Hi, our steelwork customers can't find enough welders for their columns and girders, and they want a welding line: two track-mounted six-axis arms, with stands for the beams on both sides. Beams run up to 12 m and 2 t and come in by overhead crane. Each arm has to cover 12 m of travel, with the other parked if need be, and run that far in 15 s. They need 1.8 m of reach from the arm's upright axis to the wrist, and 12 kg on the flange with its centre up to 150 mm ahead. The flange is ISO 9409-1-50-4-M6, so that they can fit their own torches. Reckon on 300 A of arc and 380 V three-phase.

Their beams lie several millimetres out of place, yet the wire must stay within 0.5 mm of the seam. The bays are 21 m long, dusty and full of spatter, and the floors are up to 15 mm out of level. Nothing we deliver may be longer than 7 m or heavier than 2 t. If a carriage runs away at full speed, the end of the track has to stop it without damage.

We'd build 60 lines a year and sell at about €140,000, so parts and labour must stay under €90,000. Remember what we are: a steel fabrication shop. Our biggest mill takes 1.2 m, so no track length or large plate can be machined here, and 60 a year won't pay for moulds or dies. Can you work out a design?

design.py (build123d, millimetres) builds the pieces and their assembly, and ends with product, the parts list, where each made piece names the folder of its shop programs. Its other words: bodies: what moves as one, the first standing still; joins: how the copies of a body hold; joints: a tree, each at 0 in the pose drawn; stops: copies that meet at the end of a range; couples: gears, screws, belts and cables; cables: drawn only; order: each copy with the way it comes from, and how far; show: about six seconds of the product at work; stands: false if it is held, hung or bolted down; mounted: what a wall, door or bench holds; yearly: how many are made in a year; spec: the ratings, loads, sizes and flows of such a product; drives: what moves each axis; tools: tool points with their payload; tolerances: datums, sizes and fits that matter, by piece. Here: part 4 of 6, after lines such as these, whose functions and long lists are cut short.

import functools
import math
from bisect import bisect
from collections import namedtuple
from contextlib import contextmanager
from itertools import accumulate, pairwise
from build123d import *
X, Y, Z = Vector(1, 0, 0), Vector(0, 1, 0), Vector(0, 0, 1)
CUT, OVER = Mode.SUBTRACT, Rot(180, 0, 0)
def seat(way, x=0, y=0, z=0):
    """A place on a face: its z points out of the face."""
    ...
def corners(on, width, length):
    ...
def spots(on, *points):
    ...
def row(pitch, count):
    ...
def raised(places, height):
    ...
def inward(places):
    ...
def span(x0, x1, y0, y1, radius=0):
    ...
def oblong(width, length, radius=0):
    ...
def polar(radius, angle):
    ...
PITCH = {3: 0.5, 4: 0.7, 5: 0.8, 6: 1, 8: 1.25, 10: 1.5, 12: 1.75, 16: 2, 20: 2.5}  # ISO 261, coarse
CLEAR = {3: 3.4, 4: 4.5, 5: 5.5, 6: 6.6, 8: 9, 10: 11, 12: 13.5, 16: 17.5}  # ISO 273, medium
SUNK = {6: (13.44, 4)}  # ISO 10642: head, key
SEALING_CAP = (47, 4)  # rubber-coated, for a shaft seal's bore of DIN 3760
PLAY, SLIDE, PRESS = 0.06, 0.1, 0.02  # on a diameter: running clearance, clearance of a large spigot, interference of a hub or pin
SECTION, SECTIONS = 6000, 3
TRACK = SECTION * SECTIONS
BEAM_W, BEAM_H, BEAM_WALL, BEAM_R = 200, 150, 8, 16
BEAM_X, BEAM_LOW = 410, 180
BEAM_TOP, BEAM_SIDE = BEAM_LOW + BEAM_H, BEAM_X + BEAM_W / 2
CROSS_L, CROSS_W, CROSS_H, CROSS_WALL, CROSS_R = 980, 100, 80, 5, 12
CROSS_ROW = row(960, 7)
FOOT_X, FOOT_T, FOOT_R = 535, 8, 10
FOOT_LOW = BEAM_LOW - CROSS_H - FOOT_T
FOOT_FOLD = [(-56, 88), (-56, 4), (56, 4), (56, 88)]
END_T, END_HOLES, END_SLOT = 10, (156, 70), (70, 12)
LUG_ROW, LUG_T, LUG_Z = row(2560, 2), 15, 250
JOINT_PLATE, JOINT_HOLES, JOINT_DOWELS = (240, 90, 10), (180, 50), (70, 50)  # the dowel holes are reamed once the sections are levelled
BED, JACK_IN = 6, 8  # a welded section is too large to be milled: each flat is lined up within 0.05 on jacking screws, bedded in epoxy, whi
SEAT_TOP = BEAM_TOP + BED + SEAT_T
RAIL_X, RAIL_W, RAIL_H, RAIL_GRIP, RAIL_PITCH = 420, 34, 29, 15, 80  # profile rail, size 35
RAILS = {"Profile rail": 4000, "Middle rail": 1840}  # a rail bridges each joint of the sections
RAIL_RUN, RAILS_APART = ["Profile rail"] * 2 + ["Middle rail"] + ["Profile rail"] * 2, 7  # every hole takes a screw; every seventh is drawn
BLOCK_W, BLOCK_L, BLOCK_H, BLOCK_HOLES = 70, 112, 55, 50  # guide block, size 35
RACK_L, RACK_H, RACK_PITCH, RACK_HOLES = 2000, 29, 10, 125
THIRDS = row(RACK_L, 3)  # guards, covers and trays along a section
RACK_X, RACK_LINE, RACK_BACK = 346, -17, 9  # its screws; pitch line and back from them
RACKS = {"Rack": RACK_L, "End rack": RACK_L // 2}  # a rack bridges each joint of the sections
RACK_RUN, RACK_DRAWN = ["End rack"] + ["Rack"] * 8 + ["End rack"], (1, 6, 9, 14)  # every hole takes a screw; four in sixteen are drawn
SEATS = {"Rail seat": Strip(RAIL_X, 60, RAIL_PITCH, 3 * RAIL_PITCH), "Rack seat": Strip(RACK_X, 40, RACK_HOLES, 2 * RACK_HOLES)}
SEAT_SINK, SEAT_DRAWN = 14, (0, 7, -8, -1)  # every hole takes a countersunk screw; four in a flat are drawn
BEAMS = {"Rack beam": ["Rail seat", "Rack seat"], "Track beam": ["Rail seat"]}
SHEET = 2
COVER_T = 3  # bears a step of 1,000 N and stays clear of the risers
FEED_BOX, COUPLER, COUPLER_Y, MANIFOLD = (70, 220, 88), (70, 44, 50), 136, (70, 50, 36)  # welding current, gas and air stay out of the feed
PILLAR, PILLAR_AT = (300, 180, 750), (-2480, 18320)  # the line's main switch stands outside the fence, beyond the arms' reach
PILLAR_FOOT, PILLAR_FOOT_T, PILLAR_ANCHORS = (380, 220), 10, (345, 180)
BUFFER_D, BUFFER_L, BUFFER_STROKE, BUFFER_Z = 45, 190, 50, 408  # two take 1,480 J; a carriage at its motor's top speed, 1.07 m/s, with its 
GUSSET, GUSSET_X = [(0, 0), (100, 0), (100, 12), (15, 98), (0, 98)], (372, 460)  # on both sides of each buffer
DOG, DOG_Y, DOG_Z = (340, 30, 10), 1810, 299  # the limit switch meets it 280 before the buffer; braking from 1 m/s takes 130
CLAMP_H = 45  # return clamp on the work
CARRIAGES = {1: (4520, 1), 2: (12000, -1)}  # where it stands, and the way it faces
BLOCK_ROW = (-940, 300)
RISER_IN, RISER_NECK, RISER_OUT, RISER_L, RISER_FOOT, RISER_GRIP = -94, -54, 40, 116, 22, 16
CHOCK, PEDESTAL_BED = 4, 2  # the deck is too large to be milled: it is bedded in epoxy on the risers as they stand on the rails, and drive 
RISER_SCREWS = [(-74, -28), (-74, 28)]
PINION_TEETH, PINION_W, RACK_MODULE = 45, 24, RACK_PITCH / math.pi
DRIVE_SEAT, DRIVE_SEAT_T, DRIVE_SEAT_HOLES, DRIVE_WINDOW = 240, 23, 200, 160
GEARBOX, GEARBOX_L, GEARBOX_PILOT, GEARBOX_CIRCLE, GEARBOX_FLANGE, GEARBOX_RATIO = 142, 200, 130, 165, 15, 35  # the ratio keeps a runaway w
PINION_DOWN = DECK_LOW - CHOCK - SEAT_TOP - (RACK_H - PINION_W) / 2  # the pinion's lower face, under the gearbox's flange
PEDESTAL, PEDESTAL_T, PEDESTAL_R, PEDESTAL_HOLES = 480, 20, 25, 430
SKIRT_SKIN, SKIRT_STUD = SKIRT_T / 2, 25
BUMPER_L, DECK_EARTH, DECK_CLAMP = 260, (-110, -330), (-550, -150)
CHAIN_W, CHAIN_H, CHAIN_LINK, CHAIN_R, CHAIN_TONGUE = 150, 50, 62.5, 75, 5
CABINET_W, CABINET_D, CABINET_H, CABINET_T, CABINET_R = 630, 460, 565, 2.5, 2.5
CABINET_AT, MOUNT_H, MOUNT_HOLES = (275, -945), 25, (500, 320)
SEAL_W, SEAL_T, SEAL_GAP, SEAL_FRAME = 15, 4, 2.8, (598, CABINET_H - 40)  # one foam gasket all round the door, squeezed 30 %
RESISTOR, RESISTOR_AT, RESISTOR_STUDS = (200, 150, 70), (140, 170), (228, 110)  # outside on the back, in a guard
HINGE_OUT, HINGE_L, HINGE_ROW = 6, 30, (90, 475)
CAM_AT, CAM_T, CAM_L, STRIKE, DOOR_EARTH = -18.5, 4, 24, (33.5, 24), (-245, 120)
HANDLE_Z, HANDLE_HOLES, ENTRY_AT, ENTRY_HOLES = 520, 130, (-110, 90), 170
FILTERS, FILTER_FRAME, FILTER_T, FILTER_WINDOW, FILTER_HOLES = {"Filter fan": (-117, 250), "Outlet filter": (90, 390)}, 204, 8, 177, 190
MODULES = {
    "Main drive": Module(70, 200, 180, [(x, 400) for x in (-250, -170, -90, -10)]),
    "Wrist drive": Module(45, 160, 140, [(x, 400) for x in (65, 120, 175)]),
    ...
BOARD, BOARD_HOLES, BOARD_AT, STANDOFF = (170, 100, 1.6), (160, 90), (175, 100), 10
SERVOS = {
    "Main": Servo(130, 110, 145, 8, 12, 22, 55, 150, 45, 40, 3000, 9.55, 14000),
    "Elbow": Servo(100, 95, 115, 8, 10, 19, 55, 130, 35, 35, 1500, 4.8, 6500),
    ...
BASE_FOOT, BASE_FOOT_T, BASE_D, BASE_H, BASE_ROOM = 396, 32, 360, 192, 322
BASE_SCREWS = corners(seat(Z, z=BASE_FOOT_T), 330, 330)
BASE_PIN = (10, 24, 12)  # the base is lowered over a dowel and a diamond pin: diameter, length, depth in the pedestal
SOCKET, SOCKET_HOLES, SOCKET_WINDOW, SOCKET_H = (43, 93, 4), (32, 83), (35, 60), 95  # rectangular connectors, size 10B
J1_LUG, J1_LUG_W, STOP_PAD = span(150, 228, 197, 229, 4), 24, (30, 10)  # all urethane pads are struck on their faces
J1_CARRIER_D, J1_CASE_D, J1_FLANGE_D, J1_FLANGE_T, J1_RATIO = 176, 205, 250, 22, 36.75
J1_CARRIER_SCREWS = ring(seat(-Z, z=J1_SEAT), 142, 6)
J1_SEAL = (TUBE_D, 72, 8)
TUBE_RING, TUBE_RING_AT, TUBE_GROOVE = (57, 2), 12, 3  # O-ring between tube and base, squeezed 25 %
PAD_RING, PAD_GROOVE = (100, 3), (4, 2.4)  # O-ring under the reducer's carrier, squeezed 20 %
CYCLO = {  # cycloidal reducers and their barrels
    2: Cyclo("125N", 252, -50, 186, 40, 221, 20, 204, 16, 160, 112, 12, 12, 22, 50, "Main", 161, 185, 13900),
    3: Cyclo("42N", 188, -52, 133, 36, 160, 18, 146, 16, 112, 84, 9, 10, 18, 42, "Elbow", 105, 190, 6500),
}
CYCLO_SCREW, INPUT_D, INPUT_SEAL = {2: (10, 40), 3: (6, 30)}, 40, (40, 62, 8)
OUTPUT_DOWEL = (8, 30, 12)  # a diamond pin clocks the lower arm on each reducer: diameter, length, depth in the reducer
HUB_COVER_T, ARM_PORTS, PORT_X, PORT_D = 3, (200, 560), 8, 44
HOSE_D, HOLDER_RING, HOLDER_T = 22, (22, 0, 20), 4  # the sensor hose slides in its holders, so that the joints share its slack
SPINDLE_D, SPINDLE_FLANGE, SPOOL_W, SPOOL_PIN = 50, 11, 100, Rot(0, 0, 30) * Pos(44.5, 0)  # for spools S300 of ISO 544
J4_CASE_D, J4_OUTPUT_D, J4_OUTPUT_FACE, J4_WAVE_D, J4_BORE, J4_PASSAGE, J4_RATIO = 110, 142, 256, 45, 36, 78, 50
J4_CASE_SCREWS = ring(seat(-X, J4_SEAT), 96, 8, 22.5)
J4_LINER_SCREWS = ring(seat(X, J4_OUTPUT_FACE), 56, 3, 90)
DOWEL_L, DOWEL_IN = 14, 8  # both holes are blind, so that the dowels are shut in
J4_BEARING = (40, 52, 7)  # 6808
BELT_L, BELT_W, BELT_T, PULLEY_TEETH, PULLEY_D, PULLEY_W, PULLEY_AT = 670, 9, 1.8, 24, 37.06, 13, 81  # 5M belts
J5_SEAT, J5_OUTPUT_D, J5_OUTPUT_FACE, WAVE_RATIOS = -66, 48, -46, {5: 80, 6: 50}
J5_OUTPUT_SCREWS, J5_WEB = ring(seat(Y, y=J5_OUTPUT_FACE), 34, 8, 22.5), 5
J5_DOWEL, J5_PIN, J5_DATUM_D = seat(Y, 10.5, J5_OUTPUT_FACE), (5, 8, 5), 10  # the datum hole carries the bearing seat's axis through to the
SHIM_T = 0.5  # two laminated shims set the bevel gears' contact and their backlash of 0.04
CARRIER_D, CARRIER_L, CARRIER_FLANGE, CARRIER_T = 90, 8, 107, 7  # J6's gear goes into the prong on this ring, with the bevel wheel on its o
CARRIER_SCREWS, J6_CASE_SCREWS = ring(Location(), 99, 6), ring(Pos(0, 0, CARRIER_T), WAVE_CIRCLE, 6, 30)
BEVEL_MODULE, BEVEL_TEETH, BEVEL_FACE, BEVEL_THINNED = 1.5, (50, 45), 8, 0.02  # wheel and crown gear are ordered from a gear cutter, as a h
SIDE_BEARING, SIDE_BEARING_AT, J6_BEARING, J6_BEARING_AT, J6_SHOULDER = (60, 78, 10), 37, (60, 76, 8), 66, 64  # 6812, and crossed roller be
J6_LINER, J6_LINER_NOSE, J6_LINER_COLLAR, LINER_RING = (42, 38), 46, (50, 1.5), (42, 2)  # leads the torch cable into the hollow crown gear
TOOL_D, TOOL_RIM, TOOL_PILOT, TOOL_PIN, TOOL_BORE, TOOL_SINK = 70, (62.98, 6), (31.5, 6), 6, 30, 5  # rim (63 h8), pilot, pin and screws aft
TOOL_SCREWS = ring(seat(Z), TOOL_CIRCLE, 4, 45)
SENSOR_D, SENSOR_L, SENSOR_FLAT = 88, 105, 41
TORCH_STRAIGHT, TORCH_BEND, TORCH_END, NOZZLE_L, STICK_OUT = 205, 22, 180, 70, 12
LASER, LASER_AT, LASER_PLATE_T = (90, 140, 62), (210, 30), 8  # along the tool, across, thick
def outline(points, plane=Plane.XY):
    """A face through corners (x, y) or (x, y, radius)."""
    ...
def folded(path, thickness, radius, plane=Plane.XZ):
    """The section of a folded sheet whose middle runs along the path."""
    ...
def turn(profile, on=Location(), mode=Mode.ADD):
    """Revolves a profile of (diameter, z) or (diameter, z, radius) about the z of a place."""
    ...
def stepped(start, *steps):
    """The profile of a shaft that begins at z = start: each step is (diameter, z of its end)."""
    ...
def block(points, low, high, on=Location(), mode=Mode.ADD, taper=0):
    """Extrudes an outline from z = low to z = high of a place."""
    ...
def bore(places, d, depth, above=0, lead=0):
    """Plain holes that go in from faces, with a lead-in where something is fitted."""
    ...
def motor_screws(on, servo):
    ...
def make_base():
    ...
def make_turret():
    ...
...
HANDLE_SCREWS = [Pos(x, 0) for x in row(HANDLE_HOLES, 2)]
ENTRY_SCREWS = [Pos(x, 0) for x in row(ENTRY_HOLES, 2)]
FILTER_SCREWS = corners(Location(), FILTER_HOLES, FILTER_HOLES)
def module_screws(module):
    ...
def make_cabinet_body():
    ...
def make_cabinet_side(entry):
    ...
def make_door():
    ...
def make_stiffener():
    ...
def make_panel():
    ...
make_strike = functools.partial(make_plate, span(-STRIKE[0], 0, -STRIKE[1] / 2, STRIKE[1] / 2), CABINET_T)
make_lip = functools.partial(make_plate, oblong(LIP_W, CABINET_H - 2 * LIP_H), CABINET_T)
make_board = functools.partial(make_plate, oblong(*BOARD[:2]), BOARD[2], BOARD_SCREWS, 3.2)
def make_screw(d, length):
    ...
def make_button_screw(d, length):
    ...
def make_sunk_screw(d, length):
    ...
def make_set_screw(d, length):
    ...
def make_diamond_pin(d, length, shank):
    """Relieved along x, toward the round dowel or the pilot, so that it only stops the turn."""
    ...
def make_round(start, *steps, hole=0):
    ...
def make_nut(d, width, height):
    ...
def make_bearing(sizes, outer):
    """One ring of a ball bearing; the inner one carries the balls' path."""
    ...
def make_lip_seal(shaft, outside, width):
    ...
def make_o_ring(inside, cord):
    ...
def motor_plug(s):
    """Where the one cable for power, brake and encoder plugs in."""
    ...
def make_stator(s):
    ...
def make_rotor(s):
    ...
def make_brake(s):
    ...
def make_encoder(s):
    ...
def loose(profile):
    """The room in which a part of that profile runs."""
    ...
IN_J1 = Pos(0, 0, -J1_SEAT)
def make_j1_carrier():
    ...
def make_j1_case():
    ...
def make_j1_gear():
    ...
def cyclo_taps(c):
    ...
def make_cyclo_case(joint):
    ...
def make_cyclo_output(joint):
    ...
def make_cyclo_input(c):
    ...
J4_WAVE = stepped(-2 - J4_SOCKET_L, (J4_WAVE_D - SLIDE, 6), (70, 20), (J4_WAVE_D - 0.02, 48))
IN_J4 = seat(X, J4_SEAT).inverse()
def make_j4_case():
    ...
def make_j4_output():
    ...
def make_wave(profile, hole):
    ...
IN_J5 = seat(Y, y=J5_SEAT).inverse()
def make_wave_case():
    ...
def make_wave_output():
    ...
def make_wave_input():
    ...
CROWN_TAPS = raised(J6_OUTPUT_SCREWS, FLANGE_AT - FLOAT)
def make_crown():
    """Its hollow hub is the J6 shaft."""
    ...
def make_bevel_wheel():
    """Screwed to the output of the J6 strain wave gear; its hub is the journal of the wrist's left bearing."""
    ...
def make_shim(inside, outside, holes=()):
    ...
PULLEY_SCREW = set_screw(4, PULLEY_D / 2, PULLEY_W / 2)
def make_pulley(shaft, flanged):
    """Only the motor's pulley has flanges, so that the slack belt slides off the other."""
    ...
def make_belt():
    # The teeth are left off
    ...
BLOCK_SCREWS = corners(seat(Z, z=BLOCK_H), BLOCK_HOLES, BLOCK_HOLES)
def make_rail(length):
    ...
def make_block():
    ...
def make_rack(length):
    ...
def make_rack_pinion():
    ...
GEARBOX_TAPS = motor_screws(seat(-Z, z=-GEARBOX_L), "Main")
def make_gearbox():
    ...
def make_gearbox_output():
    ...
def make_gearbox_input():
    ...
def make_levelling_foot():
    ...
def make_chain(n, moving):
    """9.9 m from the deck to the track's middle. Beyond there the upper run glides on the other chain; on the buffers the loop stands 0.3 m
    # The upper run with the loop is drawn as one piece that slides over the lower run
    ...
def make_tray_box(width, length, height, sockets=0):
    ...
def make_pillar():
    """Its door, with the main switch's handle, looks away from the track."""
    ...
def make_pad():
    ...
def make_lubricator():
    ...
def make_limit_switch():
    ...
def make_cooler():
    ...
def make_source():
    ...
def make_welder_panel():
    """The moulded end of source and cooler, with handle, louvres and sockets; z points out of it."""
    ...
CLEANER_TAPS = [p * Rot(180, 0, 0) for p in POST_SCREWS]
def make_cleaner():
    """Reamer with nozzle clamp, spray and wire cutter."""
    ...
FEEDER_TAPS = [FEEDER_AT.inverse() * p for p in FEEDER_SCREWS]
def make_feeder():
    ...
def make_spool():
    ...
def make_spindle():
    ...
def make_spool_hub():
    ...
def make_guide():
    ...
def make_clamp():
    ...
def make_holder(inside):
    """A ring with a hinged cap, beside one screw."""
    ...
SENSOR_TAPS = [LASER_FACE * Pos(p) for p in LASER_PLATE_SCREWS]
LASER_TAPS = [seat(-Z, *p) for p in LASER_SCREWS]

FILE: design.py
def make_shock_sensor():
    with BuildPart() as sensor:
        turn([(0, -5), (TOOL_PILOT[0] - 0.03, -5), (TOOL_PILOT[0] - 0.03, 0), (SENSOR_D, 0), (SENSOR_D, 70), (SENSOR_D - 8, 74), (SENSOR_D - 8, 90), (SENSOR_D - 20, SENSOR_L), (0, SENSOR_L)])
        block(oblong(300, 100), 0, 10, LASER_FACE, CUT)
        turn(stepped(-5, (TOOL_BORE - 3, SENSOR_L - 22), (20, SENSOR_L)), mode=CUT)
        bore(TOOL_SCREWS, CLEAR[6], 0, 10)
        bore(raised(TOOL_SCREWS, 10), 11, 0, SENSOR_L)
        bore([TOOL_PIN_AT], TOOL_PIN, 0, 7)
        bore(SENSOR_TAPS, 5, 9)
    return sensor.part


TORCH_R = 80
TORCH_KNEE = Pos(0, -TORCH_R, TORCH_STRAIGHT) * Rot(TORCH_BEND, 0, 0) * Pos(0, TORCH_R, 0)


def make_torch_neck():
    with BuildPart() as neck:
        turn(stepped(SENSOR_L - 18, (20, SENSOR_L), (36, SENSOR_L + 20), (44, SENSOR_L + 50), (22, TORCH_STRAIGHT)))
        revolve(neck.faces().sort_by(Axis.Z)[-1], Axis((0, -TORCH_R, TORCH_STRAIGHT), X), TORCH_BEND)
        turn(stepped(0, (22, TORCH_END), (18, TORCH_END + 22), (8, TORCH_END + NOZZLE_L - 2), (1.2, TORCH_END + NOZZLE_L + STICK_OUT)), TORCH_KNEE)
    return neck.part


def make_nozzle():
    with BuildPart() as nozzle:
        turn([(18, 0), (25, 0), (25, 45), (19, NOZZLE_L), (15, NOZZLE_L), (20, 45), (20, 20), (18, 20)])
    return nozzle.part


def make_laser():
    with BuildPart() as laser:
        block(oblong(*LASER[:2], 6), 0, LASER[2], Pos(LASER_AT))
        with Locations((*LASER_AT, LASER[2])), GridLocations(12, 0, 6, 1):
            Box(5, LASER[1] - 24, 4, mode=CUT)
        bore([seat(X, LASER_AT[0] + LASER[0] / 2, LASER_AT[1] + y, LASER[2] / 2) for y in (-40, 35)], 26, 3)
        turn(stepped(0, (20, 14)), seat(-X, LASER_AT[0] - LASER[0] / 2, LASER_AT[1] + 30, LASER[2] / 2))
        bore(LASER_TAPS, 5, 12)
    return laser.part


# ================================================================ bought: electrics
def make_module(m):
    with BuildPart() as module:
        block(oblong(m.w, m.h + 28, 2), 0, 3)
        block(oblong(m.w, m.h), 3, m.d - 10)
        for y in (-0.3, 0.3):
            block(oblong(m.w / 2, m.h / 4), m.d - 10, m.d, Pos(0, y * m.h))
        bore(module_screws(m), CLEAR[5], 0, 3)
    return module.part


def make_filter(fan):
    """Louvres over a filter mat outside the wall; inside, a collar and perhaps the fan."""
    with BuildPart() as unit:
        block(oblong(FILTER_FRAME, FILTER_FRAME, 4), 0, FILTER_T)
        block(oblong(FILTER_WINDOW - 1, FILTER_WINDOW - 1, 4), -12, 0)
        with Locations((0, 0, FILTER_T)), GridLocations(0, 16, 1, 10):
            Box(FILTER_WINDOW - 13, 9, 8, mode=CUT)
        if fan:
            turn([(0, -12), (150, -12), (150, -80), (140, -80), (140, -30), (56, -30), (56, -76), (0, -76)])
        bore(inward(FILTER_SCREWS), 4, FILTER_T - 1)
    return unit.part


def make_resistor():
    """The slotted guard, open to the air above and below, and the resistor on two feet inside it."""
    width, height, depth = RESISTOR
    with BuildPart() as guard:
        block(oblong(RESISTOR_STUDS[0] + 20, height, 4), 0, 2)
        block(oblong(width, height), 2, depth)
        block(oblong(width - 4, height - 4), 2, depth - 2, mode=CUT)
        with Locations((0, 0, depth / 2)), GridLocations(16, 0, 12, 1):
            Box(8, height, depth - 20, mode=CUT)
        with Locations((0, 0, 16)), GridLocations(width - 50, 0, 2, 1):
            Box(10, 40, 28)
        block(oblong(width - 30, 60), 28, 48)
        bore(corners(Location(), *RESISTOR_STUDS), 7.5, 0, 2)
    return guard.part


def make_pendant_socket():
    with BuildPart() as housing:
        turn(stepped(-16, (22, 0), (26, 38)))
        block(oblong(64, 72, 6), 0, 20)
    return housing.part


def make_gasket():
    width, height = SEAL_FRAME
    with BuildPart() as gasket:
        block(oblong(width + SEAL_W, height + SEAL_W, SEAL_W + 2), 0, SEAL_T)
        block(oblong(width - SEAL_W, height - SEAL_W, 2), 0, SEAL_T, mode=CUT)
    return gasket.part


def make_handle():
    with BuildPart() as handle:
        extrude(folded([(-HANDLE_HOLES / 2, 0), (-HANDLE_HOLES / 2, 26), (HANDLE_HOLES / 2, 26), (HANDLE_HOLES / 2, 0)], 10, 6), 6, both=True)
        bore(HANDLE_SCREWS, 5, 0, 12)
    return handle.part


ENTRY_WAYS = [Pos(x, y) for y in row(22, 3) for x in row(20.5, 7)]  # each takes a grommet of its cable's size, or a blind one; these are left off


def make_entry():
    with BuildPart() as frame:
        block(oblong(ENTRY_HOLES + 20, 80, 4), 0, 17)
        bore(ENTRY_SCREWS, CLEAR[5], 0, 17)
        bore(ENTRY_WAYS, 17, 0, 17)
    return frame.part


def make_isolator():
    with BuildPart() as knob:
        turn(stepped(-16, (22, 0)))
        block(oblong(62, 62, 8), 0, 12)
        block(oblong(16, 56, 6), 12, 38)
    return knob.part


def make_contacts(width, depth):
    with BuildPart() as body:
        block(oblong(width, width + 12, 3), 0, depth)
        bore([Location()], 22, 0, 18)
    return body.part


def make_stop_button():
    with BuildPart() as button:
        turn([(0, -16), (22, -16), (22, 0), (30, 0), (30, 18), (42, 20), (42, 34, 10), (0, 36)])
    return button.part


HINGE_PIN = stepped(0, (6, 18), (8, 22), (6, 24))


def make_hinge(moving):
    """One half of a weld-on hinge: the lower one stands on the edge of the cabinet's side, the upper one on the door."""
    with BuildPart() as half:
        if moving:
            turn(stepped(0.03, (10, HINGE_L)))
            block(span(2.5, 14, 2, HINGE_OUT), 0.03, HINGE_L)
            turn(loose(HINGE_PIN), mode=CUT)
        else:
            turn(stepped(-HINGE_L, (10, 0)))
            turn(HINGE_PIN)
            block(span(-1, CABINET_T - 1, 0, HINGE_OUT), -HINGE_L, 0)
    return half.part


def make_lock_core():
    with BuildPart() as core:
        turn(stepped(CAM_AT, (18, -16.03), (12, 6.03), (20, 9)))
        block(oblong(8, 8), CAM_AT - CAM_T + 0.2, CAM_AT)
        block(oblong(2, 12), 6.5, 9, mode=CUT)
        bore([seat(-Z, z=CAM_AT - CAM_T)], 5, 13)
    return core.part


def make_lock_cam():
    with BuildPart() as cam:
        extrude(outline([(-10, -CAM_T), (10, -CAM_T), (10, -1.5), (4, 0), (-4, 0), (-10, -1.5)], Plane.YZ.offset(-10)), CAM_L + 10, dir=X)
        block(oblong(8.1, 8.1), -CAM_T, 0, mode=CUT)
    return cam.part


def make_mount():
    with BuildPart() as mount:
        turn(stepped(-15, (8, 0), (40, MOUNT_H)))
        bore([seat(Z, z=MOUNT_H)], 8, 12)
    return mount.part


def make_standoff():
    with BuildPart() as standoff:
        block([polar(3.2, a) for a in range(0, 360, 60)], 0, STANDOFF)
        turn(stepped(-6, (3, 0)))
        bore([seat(Z, z=STANDOFF)], 3, 7)
    return standoff.part


SOCKET_GLANDS = [Pos(0, y, SOCKET_H) for y in row(22, 3)]


def make_socket():
    """Panel housing with its insert, and the plug's hood with a gland for each of three motor cables."""
    width, length, flange = SOCKET
    with BuildPart() as housing:
        block(oblong(SOCKET_WINDOW[0] - 1, SOCKET_WINDOW[1] - 1, 3), -20, 0)
        block(oblong(width, length, 4), 0, flange)
        block(oblong(width, 72, 6), flange, SOCKET_H - 18)
        for gland in SOCKET_GLANDS:
            turn(stepped(-18, (20, 0)), gland)
        bore(corners(Location(), *SOCKET_HOLES), CLEAR[4], 0, flange)
    return housing.part


def make_bush():
    with BuildPart() as bush:
        turn([(PORT_D - 12, -14, 3), (PORT_D - 1, -14), (PORT_D + 2, -10), (PORT_D + 2, -9), (PORT_D - 0.5, -9), (PORT_D - 0.5, 8), (PORT_D + 6, 8), (PORT_D + 6, 12, 1), (PORT_D - 12, 12, 3)])
    return bush.part


def make_battery():
    with BuildPart() as battery:
        block(oblong(30, 60, 4), -50, 0)
        bore(BATTERY_SCREWS, 4, 10)
    return battery.part


# ================================================================ the pieces: what each is, and what builds it
ARM_BLUE, TRESTLE_BLUE, GREY, YELLOW = "#1c5fd4 paint", "#1248b4 paint", "#3c4247 paint", "#f2c21e paint"
WHITE, LIGHT, DARK, BLACK = "#d2d2cc paint", "#a2a7a4 paint", "#43484f paint", "#17181a paint"
STEEL, THIN, IRON, ALLOY = "mild steel S235", "steel DC01", "ductile iron", "aluminium A356"
PIECES, MAKERS = {}, {}


def made(name, maker, material, finish, **words):
    PIECES[name], MAKERS[name] = {"folder": name.lower().replace(" ", "_"), "material": material, "finish": finish, **words}, maker


def bought(name, maker, what, finish=None, grams=None, **words):
    PIECES[name], MAKERS[name] = {"bought": what, **({"finish": finish, "grams": round(grams)} if finish else {}), **words}, maker


def threads(places, d, depth, male=False, pitch=None):
    return [{"male": male, "d": d, "pitch": pitch or PITCH[d], "from": list(p.position), "to": list((p * Pos(0, 0, -depth)).position)} for p in places]


def stud(d, length, top=0, pitch=None):
    return threads([Pos(0, 0, top)], d, length, True, pitch)


of = functools.partial
for name, maker, finish in (
    *((name, of(make_beam, name), GREY) for name in BEAMS), ("Cross member", make_cross_member, GREY), ("Foot bracket", make_foot_bracket, GREY),
    *((name, of(make_strip, name), GREY) for name in SEATS), ("Beam end plate", make_end_plate, GREY),
    ("Rail cover", make_rail_cover, YELLOW), ("End stop", make_end_stop, YELLOW), ("Stop gusset", make_gusset, GREY), ("Lifting lug", make_lug, GREY), ("Joint plate", make_joint_plate, GREY), ("Limit dog", make_dog, GREY),
    ("Trestle web", make_trestle_web, TRESTLE_BLUE), ("Trestle rib", make_trestle_rib, TRESTLE_BLUE), ("Trestle end", make_trestle_end, TRESTLE_BLUE),
    ("Trestle stop end", make_trestle_stop, TRESTLE_BLUE), ("Trestle top", make_trestle_top, TRESTLE_BLUE), ("Trestle bar", make_trestle_bar, TRESTLE_BLUE), ("Trestle foot", make_trestle_foot, TRESTLE_BLUE),
    ("Trestle ridge", make_ridge, TRESTLE_BLUE), ("Deck", make_deck, WHITE), ("Pedestal", make_pedestal, WHITE), ("Drive seat", make_drive_seat, WHITE),
    ("Mounting panel", make_panel, LIGHT), ("Skirt", make_skirt, WHITE), ("Cleaner post", make_post, BLACK), ("Cleaner plate", make_post_plate, BLACK),
    ("Plug plate", make_plug_plate, ARM_BLUE), ("Spool bracket", make_spool_bracket, BLACK), ("Feeder bracket", make_feeder_bracket, BLACK),
    ("Feeder gusset", make_feeder_gusset, BLACK), ("J1 stop", make_j1_stop, ARM_BLUE), ("Door stiffener", make_stiffener, LIGHT),
    ("J2 hub cover", of(make_hub_cover, 2), ARM_BLUE), ("J3 hub cover", of(make_hub_cover, 3), ARM_BLUE),
    ("J5 motor plate", of(make_motor_plate, "Bend"), "zinc steel"), ("J6 motor plate", of(make_motor_plate, "Twist"), "zinc steel"),
):
    made(name, maker, STEEL, finish)
for name, maker, finish in (
    ("Rack guard", make_rack_guard, YELLOW), ("Chain tray", make_tray, "#55565a paint"), ("Chain divider", make_divider, GREY),
    ("Cabinet body", make_cabinet_body, LIGHT), ("Cabinet door", make_door, LIGHT), ("Lock strike", make_strike, DARK), ("Cabinet lip", make_lip, LIGHT),
    ("Cabinet side", of(make_cabinet_side, False), DARK), ("Cabinet entry side", of(make_cabinet_side, True), DARK),
):
    made(name, maker, THIN, finish)
made("Riser", make_riser, IRON, WHITE)
made("Base", make_base, IRON, ARM_BLUE)
made("Turret", make_turret, IRON, ARM_BLUE)
made("Lower arm", make_lower_arm, IRON, ARM_BLUE)
made("Elbow housing", make_elbow, ALLOY, ARM_BLUE)
made("Forearm", make_forearm, ALLOY, ARM_BLUE)
made("Wrist fork", make_fork, ALLOY, ARM_BLUE)
made("Wrist body", make_wrist, ALLOY, ARM_BLUE)
made("Right belt cover", of(make_belt_cover, -1), "PA12", ARM_BLUE)
made("Left belt cover", of(make_belt_cover, 1), "PA12", ARM_BLUE)
made("J4 motor plate", make_j4_plate, "aluminium 6061-T6", ARM_BLUE)
made("J6 gear carrier", make_carrier, "aluminium 6061-T6", "aluminium")
made("J4 cable liner", make_j4_liner, "PA12", "#e4e2da plastic")
made("J6 cable liner", make_j6_liner, "acetal (POM)", "black plastic")
made("Laser bracket", make_laser_bracket, "aluminium 5052-H32", "aluminium")
made("Cable tube", make_cable_tube, "steel C45", "blackened steel")
made("J1 pinion", of(make_pinion, 1), "alloy steel 42CrMo4", "steel")
made("J4 pinion", of(make_pinion, 4), "alloy steel 42CrMo4", "steel")
made("J4 gear shaft", make_j4_gear, "alloy steel 42CrMo4", "steel")
made("J6 bearing retainer", make_retainer, "steel C45", "blackened steel")
made("Tool flange", make_tool_flange, "steel C45", "blackened steel")
made("Brake board", make_board, "FR4", "green")

for size, s in SERVOS.items():
    what = f"AC servo motor {s.watts} W {s.torque} N m 3000 rpm ({5000 if s.frame >= 100 else 6000} at most), {s.frame} frame, 24 V brake {round(1.5 * s.torque, 1)} N m, 23-bit absolute encoder"
    for part, maker, finish, share in (("stator", make_stator, BLACK, 0.55), ("rotor", make_rotor, "steel", 0.25), ("brake", make_brake, "#2a2c30 paint", 0.15), ("encoder", make_encoder, "black plastic", 0.05)):
        bought(f"{size} motor {part}", of(maker, s), what, finish, share * s.grams)
what = f"hollow cycloidal reducer 100C, {J1_RATIO}:1, with angular-contact main bearings"
bought("J1 reducer carrier", make_j1_carrier, what, "steel", 11500, threads=threads([IN_J1 * p for p in J1_CARRIER_SCREWS], 12, 26))
bought("J1 reducer case", make_j1_case, what, "steel", 5900)
bought("J1 centre gear", make_j1_gear, what, "steel", 3500)
for joint, c in CYCLO.items():
    what = f"cycloidal reducer {c.size}, {c.ratio}:1, with angular-contact main bearings"
    bought(f"J{joint} reducer case", of(make_cyclo_case, joint), what, "steel", 0.26 * c.grams)
    bought(f"J{joint} reducer output", of(make_cyclo_output, joint), what, "steel", 0.68 * c.grams, threads=threads(cyclo_taps(c), c.out_screw, 24))
    bought(f"J{joint} reducer input", of(make_cyclo_input, c), what, "steel", 0.06 * c.grams)
what = f"hollow strain wave gear size 32, {J4_RATIO}:1, with crossed roller bearing"
bought("J4 circular spline", make_j4_case, what, "steel", 1900, threads=threads([IN_J4 * p for p in J4_CASE_SCREWS], 5, 13))
bought("J4 gear output", make_j4_output, what, "steel", 1200, threads=threads([IN_J4 * p for p in J4_LINER_SCREWS], 4, 10))
bought("J4 wave generator", of(make_wave, J4_WAVE, J4_BORE), what, "steel", 550)
for joint, ratio in WAVE_RATIOS.items():
    what = f"strain wave gear size 20, {ratio}:1, with input shaft and crossed roller bearing"
    bought(f"J{joint} circular spline", make_wave_case, what, "steel", 520)
    bought(f"J{joint} gear output", make_wave_output, what, "steel", 290, threads=threads([IN_J5 * p for p in J5_OUTPUT_SCREWS], 5, 10))
    bought(f"J{joint} wave generator", make_wave_input, what, "steel", 52)
bought("J6 bevel wheel", make_bevel_wheel, f"bevel gear, module {BEVEL_MODULE}, {BEVEL_TEETH[0]} teeth, hardened and lapped", "steel", 350)
bought("J6 crown gear", make_crown, f"bevel gear with hollow hub, module {BEVEL_MODULE}, {BEVEL_TEETH[1]} teeth, hardened and lapped", "steel", 480, threads=threads(CROWN_TAPS, 4, 10))
for name, sizes in (("Carrier shim", (CARRIER_D, CARRIER_FLANGE, CARRIER_SCREWS)), ("Crown gear shim", (J6_BEARING[0], J6_SHOULDER))):
    bought(name, of(make_shim, *sizes), f"laminated shim {sizes[0]} x {sizes[1]} x {SHIM_T}, peeled to size in steps of 0.025", "steel", (sizes[1] ** 2 - sizes[0] ** 2) / 330)
for name, d, flanged in (("Pulley", 8, True), ("Pulley", 11, True), ("Plain pulley", 11, False)):
    bought(f"{name} bore {d}", of(make_pulley, d, flanged), f"toothed pulley 5M, {PULLEY_TEETH} teeth, bore {d}, {'with' if flanged else 'without'} flanges", "aluminium", 35, threads=threads([PULLEY_SCREW], 4, (PULLEY_D - d) / 2))
bought("Toothed belt", make_belt, f"toothed belt {BELT_L}-5M-{BELT_W}", "black rubber", 22, material="rubber CR")
for name, kind, sizes, grams in (("6808", "ball bearing 6808-2RS C3", J4_BEARING, 33), ("6812", "ball bearing 6812-2RS C3", SIDE_BEARING, 105), ("RA6008", "sealed crossed roller bearing RA6008", J6_BEARING, 90)):
    for part, share in (("inner", 0.65), ("outer", 0.35)):
        bought(f"Bearing {name} {part} ring", of(make_bearing, sizes, part == "outer"), f"{kind}, {' x '.join(map(str, sizes))}", "steel", share * grams)
bought("Sealing cap", of(make_round, -SEALING_CAP[1], (SEALING_CAP[0] + 0.3, 0)), "sealing cap {} x {}".format(*SEALING_CAP), "black rubber", 11, material="rubber NBR")
bought("J1 lip seal", of(make_lip_seal, *J1_SEAL), "shaft seal 60 x 72 x 8", "black rubber", 18, material="rubber NBR")
bought("Input lip seal", of(make_lip_seal, *INPUT_SEAL), "shaft seal 40 x 62 x 8", "black rubber", 22, material="rubber NBR")
for name, sizes in (("J1", (J1_CASE_D - 5, 3)), ("J2", (CYCLO[2].case - 5, 3)), ("J3", (CYCLO[3].case - 5, 3)), ("Base", PAD_RING), ("Tube", TUBE_RING), ("Liner", LINER_RING)):
    bought(f"{name} O-ring", of(make_o_ring, *sizes), "ORING {}x{}".format(*sizes))
bought("Grease plug", of(make_set_screw, 8, 10), "ISO4026 M8x10")

what = f"planetary gearbox {GEARBOX} frame, {GEARBOX_RATIO}:1"
bought("Track gearbox", make_gearbox, what, "#8a8d90 paint", 12500, threads=threads(GEARBOX_TAPS, 8, 16) + threads(GEARBOX_SCREWS, 10, GEARBOX_FLANGE))
bought("Track gearbox output", make_gearbox_output, what, "steel", 4500, threads=threads([seat(Z, z=PINION_DOWN - 1)], 12, 30))
bought("Track gearbox input", make_gearbox_input, what, "steel", 700)
bought("Track pinion", make_rack_pinion, f"pinion with hub, {RACK_PITCH} mm pitch, {PINION_TEETH} teeth, hardened and ground", "steel", 3700)
bought("Pinion washer", of(make_round, 0, (52, 5), hole=13), "shaft end washer 52 x 13 x 5", "steel", 75)
for name, length in RACKS.items():
    bought(name, of(make_rack, length), f"gear rack {RACK_H} x {RACK_H} x {length}, {RACK_PITCH} mm pitch, hardened and ground", "steel", 5.7 * length)
for name, length in RAILS.items():
    bought(name, of(make_rail, length), "profile rail guide size 35", "steel", 6.3 * length)
bought("Guide block", make_block, "profile rail guide size 35", "steel", 1450, threads=threads(BLOCK_SCREWS, 8, 12))
bought("Levelling foot", make_levelling_foot, "levelling foot M16, pad 62 with a hole for a floor anchor M8", "blackened steel", 450, threads=stud(16, 90, 135))
for name, d, width, height in (("Foot nut", 16, 24, 14.8), ("Nut M12", 12, 18, 10.8), ("Nut M6", 6, 10, 5.2), ("Nut M5", 5, 8, 4.7)):
    bought(name, of(make_nut, d, width, height), f"ISO4032 M{d}")
for name, shape, thickness, holes, size, window, grams in (
    *((f"{name} bed", oblong(s.width, SECTION), BED, holding_screws(name), 6, 0, 58 * s.width) for name, s in SEATS.items()),
    ("Riser chock", span(RISER_IN + 2, RISER_NECK - 2, 2 - RISER_L / 2, RISER_L / 2 - 2, 6), CHOCK, spots(Location(), *RISER_SCREWS), 12, 0, 23),
    ("Drive seat chock", oblong(DRIVE_SEAT, DRIVE_SEAT), CHOCK, DRIVE_SEAT_SCREWS, 12, DRIVE_WINDOW, 200),
    ("Pedestal bed", oblong(PEDESTAL, PEDESTAL, PEDESTAL_R), PEDESTAL_BED, PEDESTAL_SCREWS + raised(BASE_SCREWS, -BASE_FOOT_T), 16, 0, 730),
):
    bought(name, of(make_bed, shape, thickness, holes, size, window), "filled epoxy resin for levelling and chocking, 130 MPa in compression", "#4a4c4f plastic", grams, material="resin")
bought("Track buffer", of(make_round, -16, (12, 0), (BUFFER_D, BUFFER_L - BUFFER_STROKE - 12), (14, BUFFER_L - 12), (35, BUFFER_L)), f"hydraulic buffer {BUFFER_D} x {BUFFER_L}, {BUFFER_STROKE} stroke, 740 J, M12 stud", BLACK, 1300, threads=stud(12, 16))
bought("Stop pad", of(make_round, -8, (8, 0), STOP_PAD), "urethane stop pad {} x {} on a steel plate, M8 stud".format(*STOP_PAD), "#3a2a1c plastic", 25, threads=stud(8, 8))
bought("Carriage bumper", of(make_round, -SKIRT_STUD, (12, 0), (68, 150), (30, BUMPER_L - 22), (64, BUMPER_L)), "hydraulic buffer, 80 stroke, M12 stud", BLACK, 3800, threads=stud(12, SKIRT_STUD))
bought("Skirt pad", make_pad, "urethane pad 120 x 34, M12 stud", "#8a4a1c plastic", 180, threads=stud(12, SKIRT_STUD))
bought("Lubricator", make_lubricator, "oil pump 24 V 15 W with 0.4 l tank and metering distributor", "#3b2f22 plastic", 1500)
bought("Limit switch", make_limit_switch, "inductive safety limit switch 24 V, two channels", "black plastic", 250)
for n in CARRIAGES:
    for part, moving, grams in (("loop", True, 9000), ("lower run", False, 24000)):
        bought(f"Drag chain {n} {part}", of(make_chain, n, moving), f"gliding drag chain {CHAIN_H} x {CHAIN_W}, R100, 9.9 m, with end brackets, for carriage {n}", "#1b1b1c plastic", grams, material="PA6-GF30")
what = "distribution pillar IP54 on its base plate, 380 V: lockable main switch, four poles 125 A, and four circuit breakers, three poles 25 A"
bought("Mains pillar", make_pillar, what, LIGHT, 15000, material=THIN)
bought("Pillar foot", of(make_plate, oblong(*PILLAR_FOOT, 6), PILLAR_FOOT_T, corners(Location(), *PILLAR_ANCHORS), CLEAR[10]), what, LIGHT, 6500, material=STEEL)
bought("Feed box", of(make_tray_box, *FEED_BOX, 4), "terminal box IP65 for four circuits of 380 V 32 A, with glands, and sockets for fence, stop buttons, reset and network", "#8b8f8a plastic", 1400)
bought("Return coupler", of(make_tray_box, *COUPLER), "insulated welding cable coupler 400 A, for 70 mm2", "black plastic", 380)
bought("Gas manifold", of(make_tray_box, *MANIFOLD), "manifold block for gas and air, each with one inlet and two outlets G1/4", "aluminium", 330)

what = "pulse MIG welding source 350 A, 380 V, with water cooler"
bought("Welding source", make_source, what, "#1a2f8c paint", 46000)
bought("Water cooler", make_cooler, what, "#1a2f8c paint", 19000)

bought("Welder end panel", make_welder_panel, what, "black plastic", 2500)
bought("Torch cleaner", make_cleaner, "pneumatic torch cleaner with spray and wire cutter", "#38383b paint", 12000, threads=threads(CLEANER_TAPS, 10, 20))
bought("Wire feeder", make_feeder, "four-roll wire feeder 24 V 80 W, with a clamping socket for an 18 mm power pin", "#3a3f48 plastic", 5500, threads=threads(FEEDER_TAPS, 6, 14))
bought("Wire spool", make_spool, "spool D300 with 15 kg of 1.2 mm wire", "#26262a plastic", 15700)
what = "spool spindle 50 with drive pin and drag brake"
bought("Spool spindle", make_spindle, what, "zinc steel", 500, threads=threads([seat(-Z)], 10, 22))
bought("Spool hub", make_spool_hub, what, "black plastic", 230, threads=stud(30, 17, SPINDLE_FLANGE + SPOOL_W + 16, 3))
bought("Spool nut", of(make_round, 0, (76, 6), (50, 18), hole=30), "spool retaining nut", "black plastic", 50, threads=threads([Pos(0, 0, 18)], 30, 18, pitch=3))
bought("Wire straightener", make_guide, "wire straightener with conduit coupling", BLACK, 900, threads=threads(inward(GUIDE_SCREWS), 6, 14))
bought("Bundle clamp", make_clamp, "conduit holder 44", "#8b8f8a plastic", 60)
bought("Hose guide", of(make_holder, HOSE_D + 2), f"sliding conduit holder {HOSE_D}", "#8b8f8a plastic", 10)
bought("Hose grip", of(make_holder, HOSE_D), f"conduit holder {HOSE_D} with a rib for strain relief", "#8b8f8a plastic", 11)
bought("Shock sensor", make_shock_sensor, "torch mount with collision sensor 24 V", "#5c636b paint", 1200, threads=threads(SENSOR_TAPS, 5, 9) + threads([Pos(0, 0, SENSOR_L)], 20, 22, pitch=1.5))
bought("Torch neck", make_torch_neck, "water-cooled MIG torch 500 A, 22 degree long neck", "#34302f paint", 900, threads=stud(20, 18, SENSOR_L, 1.5))
bought("Gas nozzle", make_nozzle, "water-cooled MIG torch 500 A, 22 degree long neck", "copper", 110)
bought("Laser sensor", make_laser, "line laser seam sensor 24 V 10 W, 60 degree fan", "#232c44 paint", 850, threads=threads(LASER_TAPS, 5, 12))
bought("Work clamp", of(make_round, 0, (90, 20), (30, CLAMP_H)), "welding return clamp 500 A with a switched magnet", "brass", 900, material="neodymium magnet")
bought("Column", make_column, "H-section column being welded", "#3d3836 paint", 330000, prop=True, material=STEEL)
bought("Girder", make_girder, "H-section girder being welded", "#54463f paint", 420000, prop=True, material=STEEL)

for name, what, grams in (
    ("Main drive", "servo drive 380 V 3 kW, 25 A peak, with safe torque off", 3200), ("Wrist drive", "servo drive 220 V 400 W, 9 A peak, with safe torque off and its own braking resistor", 1000),
    ("Motion computer", "motion and welding computer 24 V 40 W, 16 inputs, 16 outputs", 1500), ("Power supply", "power supply 380 V to 24 V 20 A, buffered for 1 s", 1700),
    ("Mains filter", "three-phase mains filter 30 A", 1300), ("Contactor", "contactor 25 A, 24 V coil, with mirror contacts", 550),
    ("Safety controller", "safety controller 24 V, PL e: ten two-channel inputs, monitored reset and feedback, four force-guided relay outputs 6 A with delay", 450),
    ("Branch breakers", "circuit breakers 380 V: three poles 20 A, three poles 6 A, one pole 10 A", 850), ("Fuse block", "fused terminals 24 V, eight ways, 1 to 6.3 A", 200),
    ("Track encoder battery", "encoder battery 3.6 V 2.6 Ah in its holder", 60),
):
    bought(name, of(make_module, MODULES[name]), what, "#c9cbc8 plastic", grams)
for name, what, grams in (("Filter fan", "filter fan 204, IP54, 24 V 8 W, 100 m3/h", 900), ("Outlet filter", "outlet filter 204, IP54", 300)):
    bought(name, of(make_filter, name == "Filter fan"), what, "#3a3d42 plastic", grams, threads=threads(inward(FILTER_SCREWS), 4, FILTER_T - 1))
bought("Braking resistor", make_resistor, "braking resistor 40 ohm 300 W in a slotted guard, with thermal switch", "#2c2e33 paint", 1700)
bought("Cabinet handle", make_handle, "bow handle 130", "aluminium", 70, threads=threads(inward(HANDLE_SCREWS), 5, 12))
bought("Cable entry", make_entry, "split cable entry frame, IP54, with twenty-one gripping grommets", "black plastic", 150)
bought("Cabinet mount", make_mount, "anti-vibration mount 40 x 25, M8", "black plastic", 90, threads=stud(8, 15) + threads([Pos(0, 0, MOUNT_H)], 8, 12))
panel_thread, back_thread = stud(22, 16, pitch=1.5), threads([seat(-Z)], 22, 18, pitch=1.5)
bought("Stop button", make_stop_button, "emergency stop mushroom head 40", "#d0201c plastic", 45, threads=panel_thread)
bought("Stop collar", of(make_round, 0, (70, 1.5), hole=22.5), "emergency stop collar 70", "#f2c21e plastic", 6)
bought("Stop contacts", of(make_contacts, 34, 46), "emergency stop contact block, 2 NC, positive opening, 24 V 3 A", "black plastic", 50, threads=back_thread)
bought("Isolator knob", make_isolator, "isolator handle", "black plastic", 70, threads=panel_thread)
bought("Isolator switch", of(make_contacts, 60, 80), "isolator with circuit breaker, 3 poles, 380 V 25 A", "#c9cbc8 plastic", 380, threads=back_thread)
bought("Power lamp", of(make_round, -16, (22, 0), (29, 12)), "pilot lamp 22, LED 24 V", "#e0342c plastic", 20, threads=panel_thread)
bought("Override switch", of(make_round, -16, (22, 0), (29, 6), (16, 9)), "key switch 22 with spring return, two channels, 24 V", "chrome", 50, threads=panel_thread)
bought("Brake release switch", of(make_round, -16, (22, 0), (40, 10), (24, 26)), "key-locked selector switch 22, seven ways, closed only while pushed, 24 V 2 A", "black plastic", 90, threads=panel_thread)
bought("Vent plug", of(make_round, -16, (22, 0), (50, 3), (18, 12)), "pressure-equalising plug M22, IP66", "brass", 45, threads=panel_thread)
bought("Mode switch", of(make_round, -16, (22, 0), (29, 14), (16, 20)), "key switch 22, automatic or teaching, two channels, 24 V", "black plastic", 50, threads=panel_thread)
bought("Pendant socket", make_pendant_socket, "round socket, 19 poles, with bridging cap, for a teach pendant with stop button and enabling switch", "#6d7176 paint", 70, threads=panel_thread)
what = "quarter-turn lock with detents and stops at both ends"
bought("Door lock", of(make_round, -16, (22, 0), (30, 6), hole=12 + PLAY), what, "chrome", 45, threads=panel_thread)
bought("Lock core", make_lock_core, what, "chrome", 25, threads=threads([seat(-Z, z=CAM_AT - CAM_T)], 5, 13))
bought("Lock cam", make_lock_cam, f"cam {CAM_L} long with ramps, square 8", "zinc steel", 17)
for name, moving in (("Hinge pin half", False), ("Hinge door half", True)):
    bought(name, of(make_hinge, moving), f"weld-on hinge 10 x {2 * HINGE_L}", LIGHT, 25, material=STEEL)
bought("Door seal", make_gasket, f"self-adhesive foam gasket {SEAL_W} x {SEAL_T}, an endless frame", "black rubber", 18, material="foam")
for name, flange, what in (("Earth stud", 7.5, "weld stud M6 x 12"), ("Guard stud", 10, "weld stud M6 x 12 with a wide flange")):
    bought(name, of(make_round, 0, (flange, 1), (6, 12)), what, "copper", 3, material=STEEL, threads=stud(6, 11, 12))
bought("Earth bolt", of(make_round, -10, (6, 0), (12, 3), (6, 14)), "earthing stud M6 with toothed collar", "brass", 7, threads=stud(6, 10) + stud(6, 11, 14))
bought("Lock nut", of(make_nut, 22, 27, 6), "lock nut M22 x 1.5", "zinc steel", 12, threads=threads([Pos(0, 0, 6)], 22, 6, pitch=1.5))
bought("Standoff", make_standoff, "hexagon standoff M3 x 10", "brass", 2, threads=stud(3, 6) + threads([Pos(0, 0, STANDOFF)], 3, 7))
bought("Harness socket", make_socket, "rectangular connector size 10B, 12 poles 400 V 25 A and 24 signal poles, keyed, with plug", "#6d7176 paint", 520)
bought("Port bush", make_bush, "split rubber grommet for a 44 hole", "black rubber", 20, material="rubber EPDM")
bought("Encoder battery", make_battery, "encoder battery pack 3.6 V 5 Ah", "black plastic", 90, threads=threads(BATTERY_SCREWS, 4, 10))
bought("Dowel 4x14", of(make_round, 0, (4, DOWEL_L)), f"ISO2338 4x{DOWEL_L}")
for name, (d, length, shank), grams in (("Diamond pin", (4, DOWEL_L, DOWEL_IN), 1), ("Wrist diamond pin", J5_PIN, 1), ("Hub diamond pin", OUTPUT_DOWEL, 9), ("Base diamond pin", BASE_PIN, 12)):
    bought(name, of(make_diamond_pin, d, length, shank), f"diamond locating pin {d} x {length}, shank p6, head g6", "steel", grams)
for d, length in ((6, 12), (8, 20), BASE_PIN[:2]):
    bought(f"Dowel {d}x{length}", of(make_round, 0, (d, length)), f"ISO2338 {d}x{length}")

# ================================================================ putting it together
PLACES, BODIES, JOINS, JOINTS, COUPLES, DRIVES, STOPS, CABLES, TOOLS = {}, {"track": []}, [], [], [], [], [], [], []
GROUPS, STEPS = [], [[]]
FASTENERS = {"Screw": ("ISO4762", make_screw), "Button screw": ("ISO7380", make_button_screw), "Countersunk screw": ("ISO10642", make_sunk_screw), "Set screw": ("ISO4026", make_set_screw)}


def vector(v):
    return [round(c, 4) + 0.0 for c in v]


def up(place):
    return place.z_axis.direction


def copy(piece, body, place):
    PLACES.setdefault(piece, []).append(place)
    BODIES.setdefault(body, []).append(f"{piece}-{len(PLACES[piece])}")
    return BODIES[body][-1]


def put(names, way, travel, then=None):
    """A step of the order. Where the way in is not straight, `then` is its outer leg."""
    STEPS[-1].append({"put": names, **({"path": [vector(way * travel), vector(then)]} if then else {"from": vector(way), "travel": travel})})
    return names


def fit(piece, body, place, travel=60, way=None, then=None):
    """One copy, which comes in along its own z unless another way is given."""
    return put([copy(piece, body, place)], way or up(place), travel, then)[0]


def fit_all(piece, body, places, travel=60, way=None, then=None):
    return put([copy(piece, body, p) for p in places], way or up(places[0]), travel, then)


def bed(piece, body, place):
    STEPS[-1].append({"put": [copy(piece, body, place)], "in_place": "poured"})
    return BODIES[body][-1]


def screws(d, length, body, frame, places, grip, kind="Screw", travel=None, swing=0, then=None):
    """Screws into the holes at those places of a frame, through what is grip thick; where they are hemmed in, they come over their holes from the side."""
    name, seats = f"{kind} M{d}x{length} with thread lock", [frame * p for p in raised(places, grip)]
    bought(name, of(FASTENERS[kind][1], d, length), f"{FASTENERS[kind][0]} M{d}x{length}")
    if not swing:
        return fit_all(name, body, seats, travel or length + 2, then=then)
    middle = sum((p.position for p in seats), Vector()) / len(seats)
    return [put([copy(name, body, p)], up(p), travel or length + 2, (p.position - middle).normalized() * swing) for p in seats]


def set_screws(d, length, body, frame, mouths, sunk):
    for mouth in mouths:
        screws(d, length, body, frame, [mouth], -sunk, "Set screw", length + sunk + 2)


@contextmanager
def aside(name, way, travel, then=None):
    """What is put inside is built as a group, which then comes in as one."""
    STEPS.append([])
    yield
    GROUPS.append({"group": name, "steps": STEPS.pop()})
    put([f"@{name}"], way, travel, then)


def join(how, these, *those):
    JOINS.extend([a, b, how] for a in ([these] if isinstance(these, str) else these) for b in those)


def hinge(name, on, place, **words):
    """A joint about the z of a place; it moves the body of its own name."""
    JOINTS.append({"name": name, "type": "hinge", "on": on, "moves": name, "at": vector(place.position), "axis": vector(up(place)), **words})


def couple(follows, drive, between, **words):
    COUPLES.append({"follows": follows, "drive": drive, "between": between, **words})


def motor(size, on, body, place, plug=0, travel=70):
    """A servo whose flange lies at that place; its rotor turns with the body."""
    turned = place * Rot(0, 0, plug)
    names = [copy(f"{size} motor {part}", on, turned) for part in ("stator", "brake", "encoder")] + [copy(f"{size} motor rotor", body, place)]
    put(names, -up(place), travel)
    hinge(body, on, place)
    return [names[0], names[-1]], turned * motor_plug(SERVOS[size])


def motor_down(size, on, place, **way):
    s = SERVOS[size]
    screws(s.screw, {8: 25, 5: 16}[s.screw], on, place * OVER, motor_screws(Location(), size), s.flange, **way)


def bearing(size, outer_body, inner_body, place, way, travel=30):
    return put([copy(f"Bearing {size} outer ring", outer_body, place), copy(f"Bearing {size} inner ring", inner_body, place)], way, travel)


def drive(joint, by, size, ratio, efficiency, speed, **words):
    rated = round(SERVOS[size].torque * ratio * efficiency)
    DRIVES.append({"joint": joint, "by": by, "rated": rated, "peak": round(2.2 * rated), "speed": speed, "brake": True, **words})


def cable(d, finish, *route):
    """A cable through (body, point) or (body, point, direction); where no direction is given it follows its neighbours."""
    through = []
    for k, (body, at, *way) in enumerate(route):
        before, after = route[max(k - 1, 0)][1], route[min(k + 1, len(route) - 1)][1]
        heading = way[0] if way else sum(((b - a).normalized() for a, b in ((before, at), (at, after)) if (b - a).length), Vector())
        through.append([body, vector(at), vector(heading.normalized())])
    CABLES.append({"d": d, "finish": finish, "through": through})


def via(body, frame, *points):
    """Points of a route in a frame: (x, y, z), or (x, y, z, direction)."""
    return [(body, (frame * Pos(*p[:3])).position, *((frame * Pos(way)).position - frame.position for way in p[3:])) for p in points]


def into(body, plug):
    return [(body, plug.position, -up(plug))]


def out_of(body, plug):
    return [(body, plug.position, up(plug))]


def earth_stud(body, place, onto):
    # A weld stud whose nut holds the lugs of the earth leads
    join("weld", fit("Earth stud", body, place, 15), onto)
    fit("Nut M6", body, place * Pos(0, 0, 1), 15)
    return place * Pos(0, 0, 12)


def laid(names, lengths, middle=0):
    """Pieces butted in a row about a middle: (name, y of its own middle)."""
    start = middle - sum(lengths[name] for name in names) / 2
    return [(name, start + end - lengths[name] / 2) for name, end in zip(names, accumulate(lengths[name] for name in names))]


def build_section(k):
    """One welded length of track, on its feet. Returns the flats that it will carry: name, place and beam."""
    middle, sides, beams = Pos(0, SECTION * (k + 0.5)), {1: Location(), -1: Rot(0, 0, 180)}, {}
    with aside(f"section {k + 1}", Z, 500):
        members = fit_all("Cross member", "track", [middle * Pos(0, y, BEAM_LOW - CROSS_H / 2) for y in CROSS_ROW])
        stations = [middle * Pos(0, y) * turned * Pos(FOOT_X, 0) for y in CROSS_ROW for turned in sides.values()]
        for n, bracket in enumerate(fit_all("Foot bracket", "track", raised(stations, FOOT_LOW), 100, -Z)):
            join("weld", bracket, members[n // 2])
            if k == SECTIONS // 2 and n == len(CROSS_ROW) - 1:
                EARTHS["track"] = earth_stud("track", stations[n] * seat(Y, -40, FOOT_FOLD[-1][0] + FOOT_T / 2, FOOT_LOW + 45), bracket)
        for (side, turned), kind in zip(sides.items(), BEAMS):
            beam = beams[kind] = fit(kind, "track", middle * turned * Pos(BEAM_X, 0, BEAM_LOW + BEAM_H / 2))
            join("weld", members, beam)
            join("weld", fit_all("Lifting lug", "track", [middle * turned * seat(-Y, BEAM_SIDE, y + LUG_T / 2, LUG_Z) for y in LUG_ROW], way=X * side), beam)
            for end, y in ((-1, 0), (1, TRACK)):
                if k == (0 if end < 0 else SECTIONS - 1):
                    plate = fit("Beam end plate", "track", seat(Y * end, side * BEAM_X, y, BEAM_LOW + BEAM_H / 2))
                    stop = Pos(side * STOP_X, y, BEAM_TOP) * Rot(0, 0, 90 + 90 * end) * seat(-Y)
                    stop_plate = fit("End stop", "track", stop)
                    join("weld", plate, beam, stop_plate)
                    gussets = [Pos(side * (x + END_T / 2), y, BEAM_TOP) * Rot(0, 0, 90 + 90 * end) * seat(X, -END_T / 2) for x in GUSSET_X]
                    join("weld", fit_all("Stop gusset", "track", gussets, 110, Z), beam, stop_plate)
                    END_BUFFERS[end, side] = stop * STOP_BUFFER * OVER
                    if side < 0:
                        join("weld", fit("Limit dog", "track", seat(X, BEAM_W / 2 - BEAM_X, y - end * DOG_Y, DOG_Z)), beam)
        fit_all("Foot nut", "track", inward(raised(stations, FOOT_LOW)), 50)
        FEET.extend(fit_all("Levelling foot", "track", stations, 60, -Z))
        fit_all("Foot nut", "track", raised(stations, FOOT_LOW + FOOT_T), 50)
    return [(name, middle * turned * Pos(SEATS[name].x, 0), beams[kind]) for turned, kind in zip(sides.values(), BEAMS) for name in BEAMS[kind]]


def build_track():
    flats = [flat for k in range(SECTIONS) for flat in build_section(k)]
    for k in range(1, SECTIONS):
        for side in (-1, 1):
            place = seat(X * side, side * BEAM_SIDE, k * SECTION, BEAM_LOW + BEAM_H / 2)
            plate = fit("Joint plate", "track", place)
            screws(8, 20, "track", place, JOINT_PLATE_SCREWS, JOINT_PLATE[2])
            join("press", fit_all("Dowel 8x20", "track", [place * p for p in raised(JOINT_PLATE_DOWELS, JOINT_PLATE[2] - 20)], 25), plate)
    for name, place, beam in flats:  # lined up over the whole track, once its sections are anchored and joined
        join("glue", bed(f"{name} bed", "track", place * Pos(0, 0, BEAM_TOP)), beam, fit(name, "track", place * Pos(0, 0, SEAT_TOP)))
        screws(6, 25, "track", place * Pos(0, 0, SEAT_TOP), [holding_screws(name)[k] for k in SEAT_DRAWN], (SUNK[6][0] - SEAT_SINK) / 2, "Countersunk screw")
    blocks = [(n, at + facing * y) for n, (at, facing) in CARRIAGES.items() for y in BLOCK_ROW]
    for side in (-1, 1):
        for name, middle in laid(RAIL_RUN, RAILS, TRACK / 2):
            rail, holes = Pos(side * RAIL_X, middle, SEAT_TOP), pitched(RAILS[name], RAIL_PITCH)[::RAILS_APART]
            put([copy(name, "track", rail), *(copy("Guide block", f"carriage {n}", Pos(side * RAIL_X, y, SEAT_TOP)) for n, y in blocks if abs(y - middle) < RAILS[name] / 2)], Z, 120)
            screws(8, 25, "track", rail, [p for p in holes if all(abs(middle + p.position.Y - y) > BLOCK_L for _, y in blocks)], RAIL_GRIP, travel=40)
    for name, middle in laid(RACK_RUN, RACKS, TRACK / 2):
        RACK_AT[middle] = fit(name, "track", Pos(RACK_X, middle, SEAT_TOP))
    for k in range(SECTIONS):
        for y, turned, holes in zip(THIRDS, (0, 0, 180), (TRAY_HOLES[:4], TRAY_HOLES[4:8], TRAY_HOLES[:4])):
            middle = SECTION * (k + 0.5) + y
            fit("Rack guard", "track", Pos(RACK_X, middle, SEAT_TOP + RACK_H))
            screws(8, 40, "track", Pos(RACK_X, middle, SEAT_TOP), [GUARD_SCREWS[hole] for hole in RACK_DRAWN], RACK_H + SHEET)
            tray, guided = Pos(0, middle, BEAM_LOW) * Rot(0, 0, turned), RACK_L < middle < TRACK - RACK_L
            fit("Chain tray", "track", tray, 160)
            if guided:
                fit("Chain divider", "track", tray * Pos(0, 0, SHEET), 160)
            screws(5, 10, "track", tray, holes[2:] if middle > TRACK - RACK_L else holes, SHEET * (1 + guided), "Button screw")
    for box, place in (("Feed box", FEED_AT), ("Gas manifold", MANIFOLD_AT)):
        fit(box, "track", place, 160)
        screws(5, 12, "track", place, BOX_FIXINGS, 3, travel=100)
    fit_all("Return coupler", "track", [FEED_AT * Pos(0, y) for y in (-COUPLER_Y, COUPLER_Y)], 160)
    screws(5, 16, "track", FEED_AT, COUPLER_FIXINGS, 3, travel=100)
    fit_all("Nut M5", "track", [FEED_AT * p for p in raised(inward(COUPLER_FIXINGS), 2 * SHEET)], 15)
    foot, pillar = put([copy(part, "track", Pos(PILLAR_AT)) for part in ("Pillar foot", "Mains pillar")], Z, 60)
    join("weld", pillar, foot)
    FEET.append(foot)
    for end, place in END_BUFFERS.items():
        END_BUFFERS[end] = fit("Track buffer", "track", place, 20)


def cover_track():
    for k in range(SECTIONS):
        for third in THIRDS:
            for side in (1, -1):
                cover = Pos(0, SECTION * (k + 0.5) + third) * Rot(0, 0, 90 - 90 * side)
                fit("Rail cover", "track", cover, 240, X * side)
                screws(6, 12, "track", cover, COVER_HOLES, COVER_T, "Button screw")
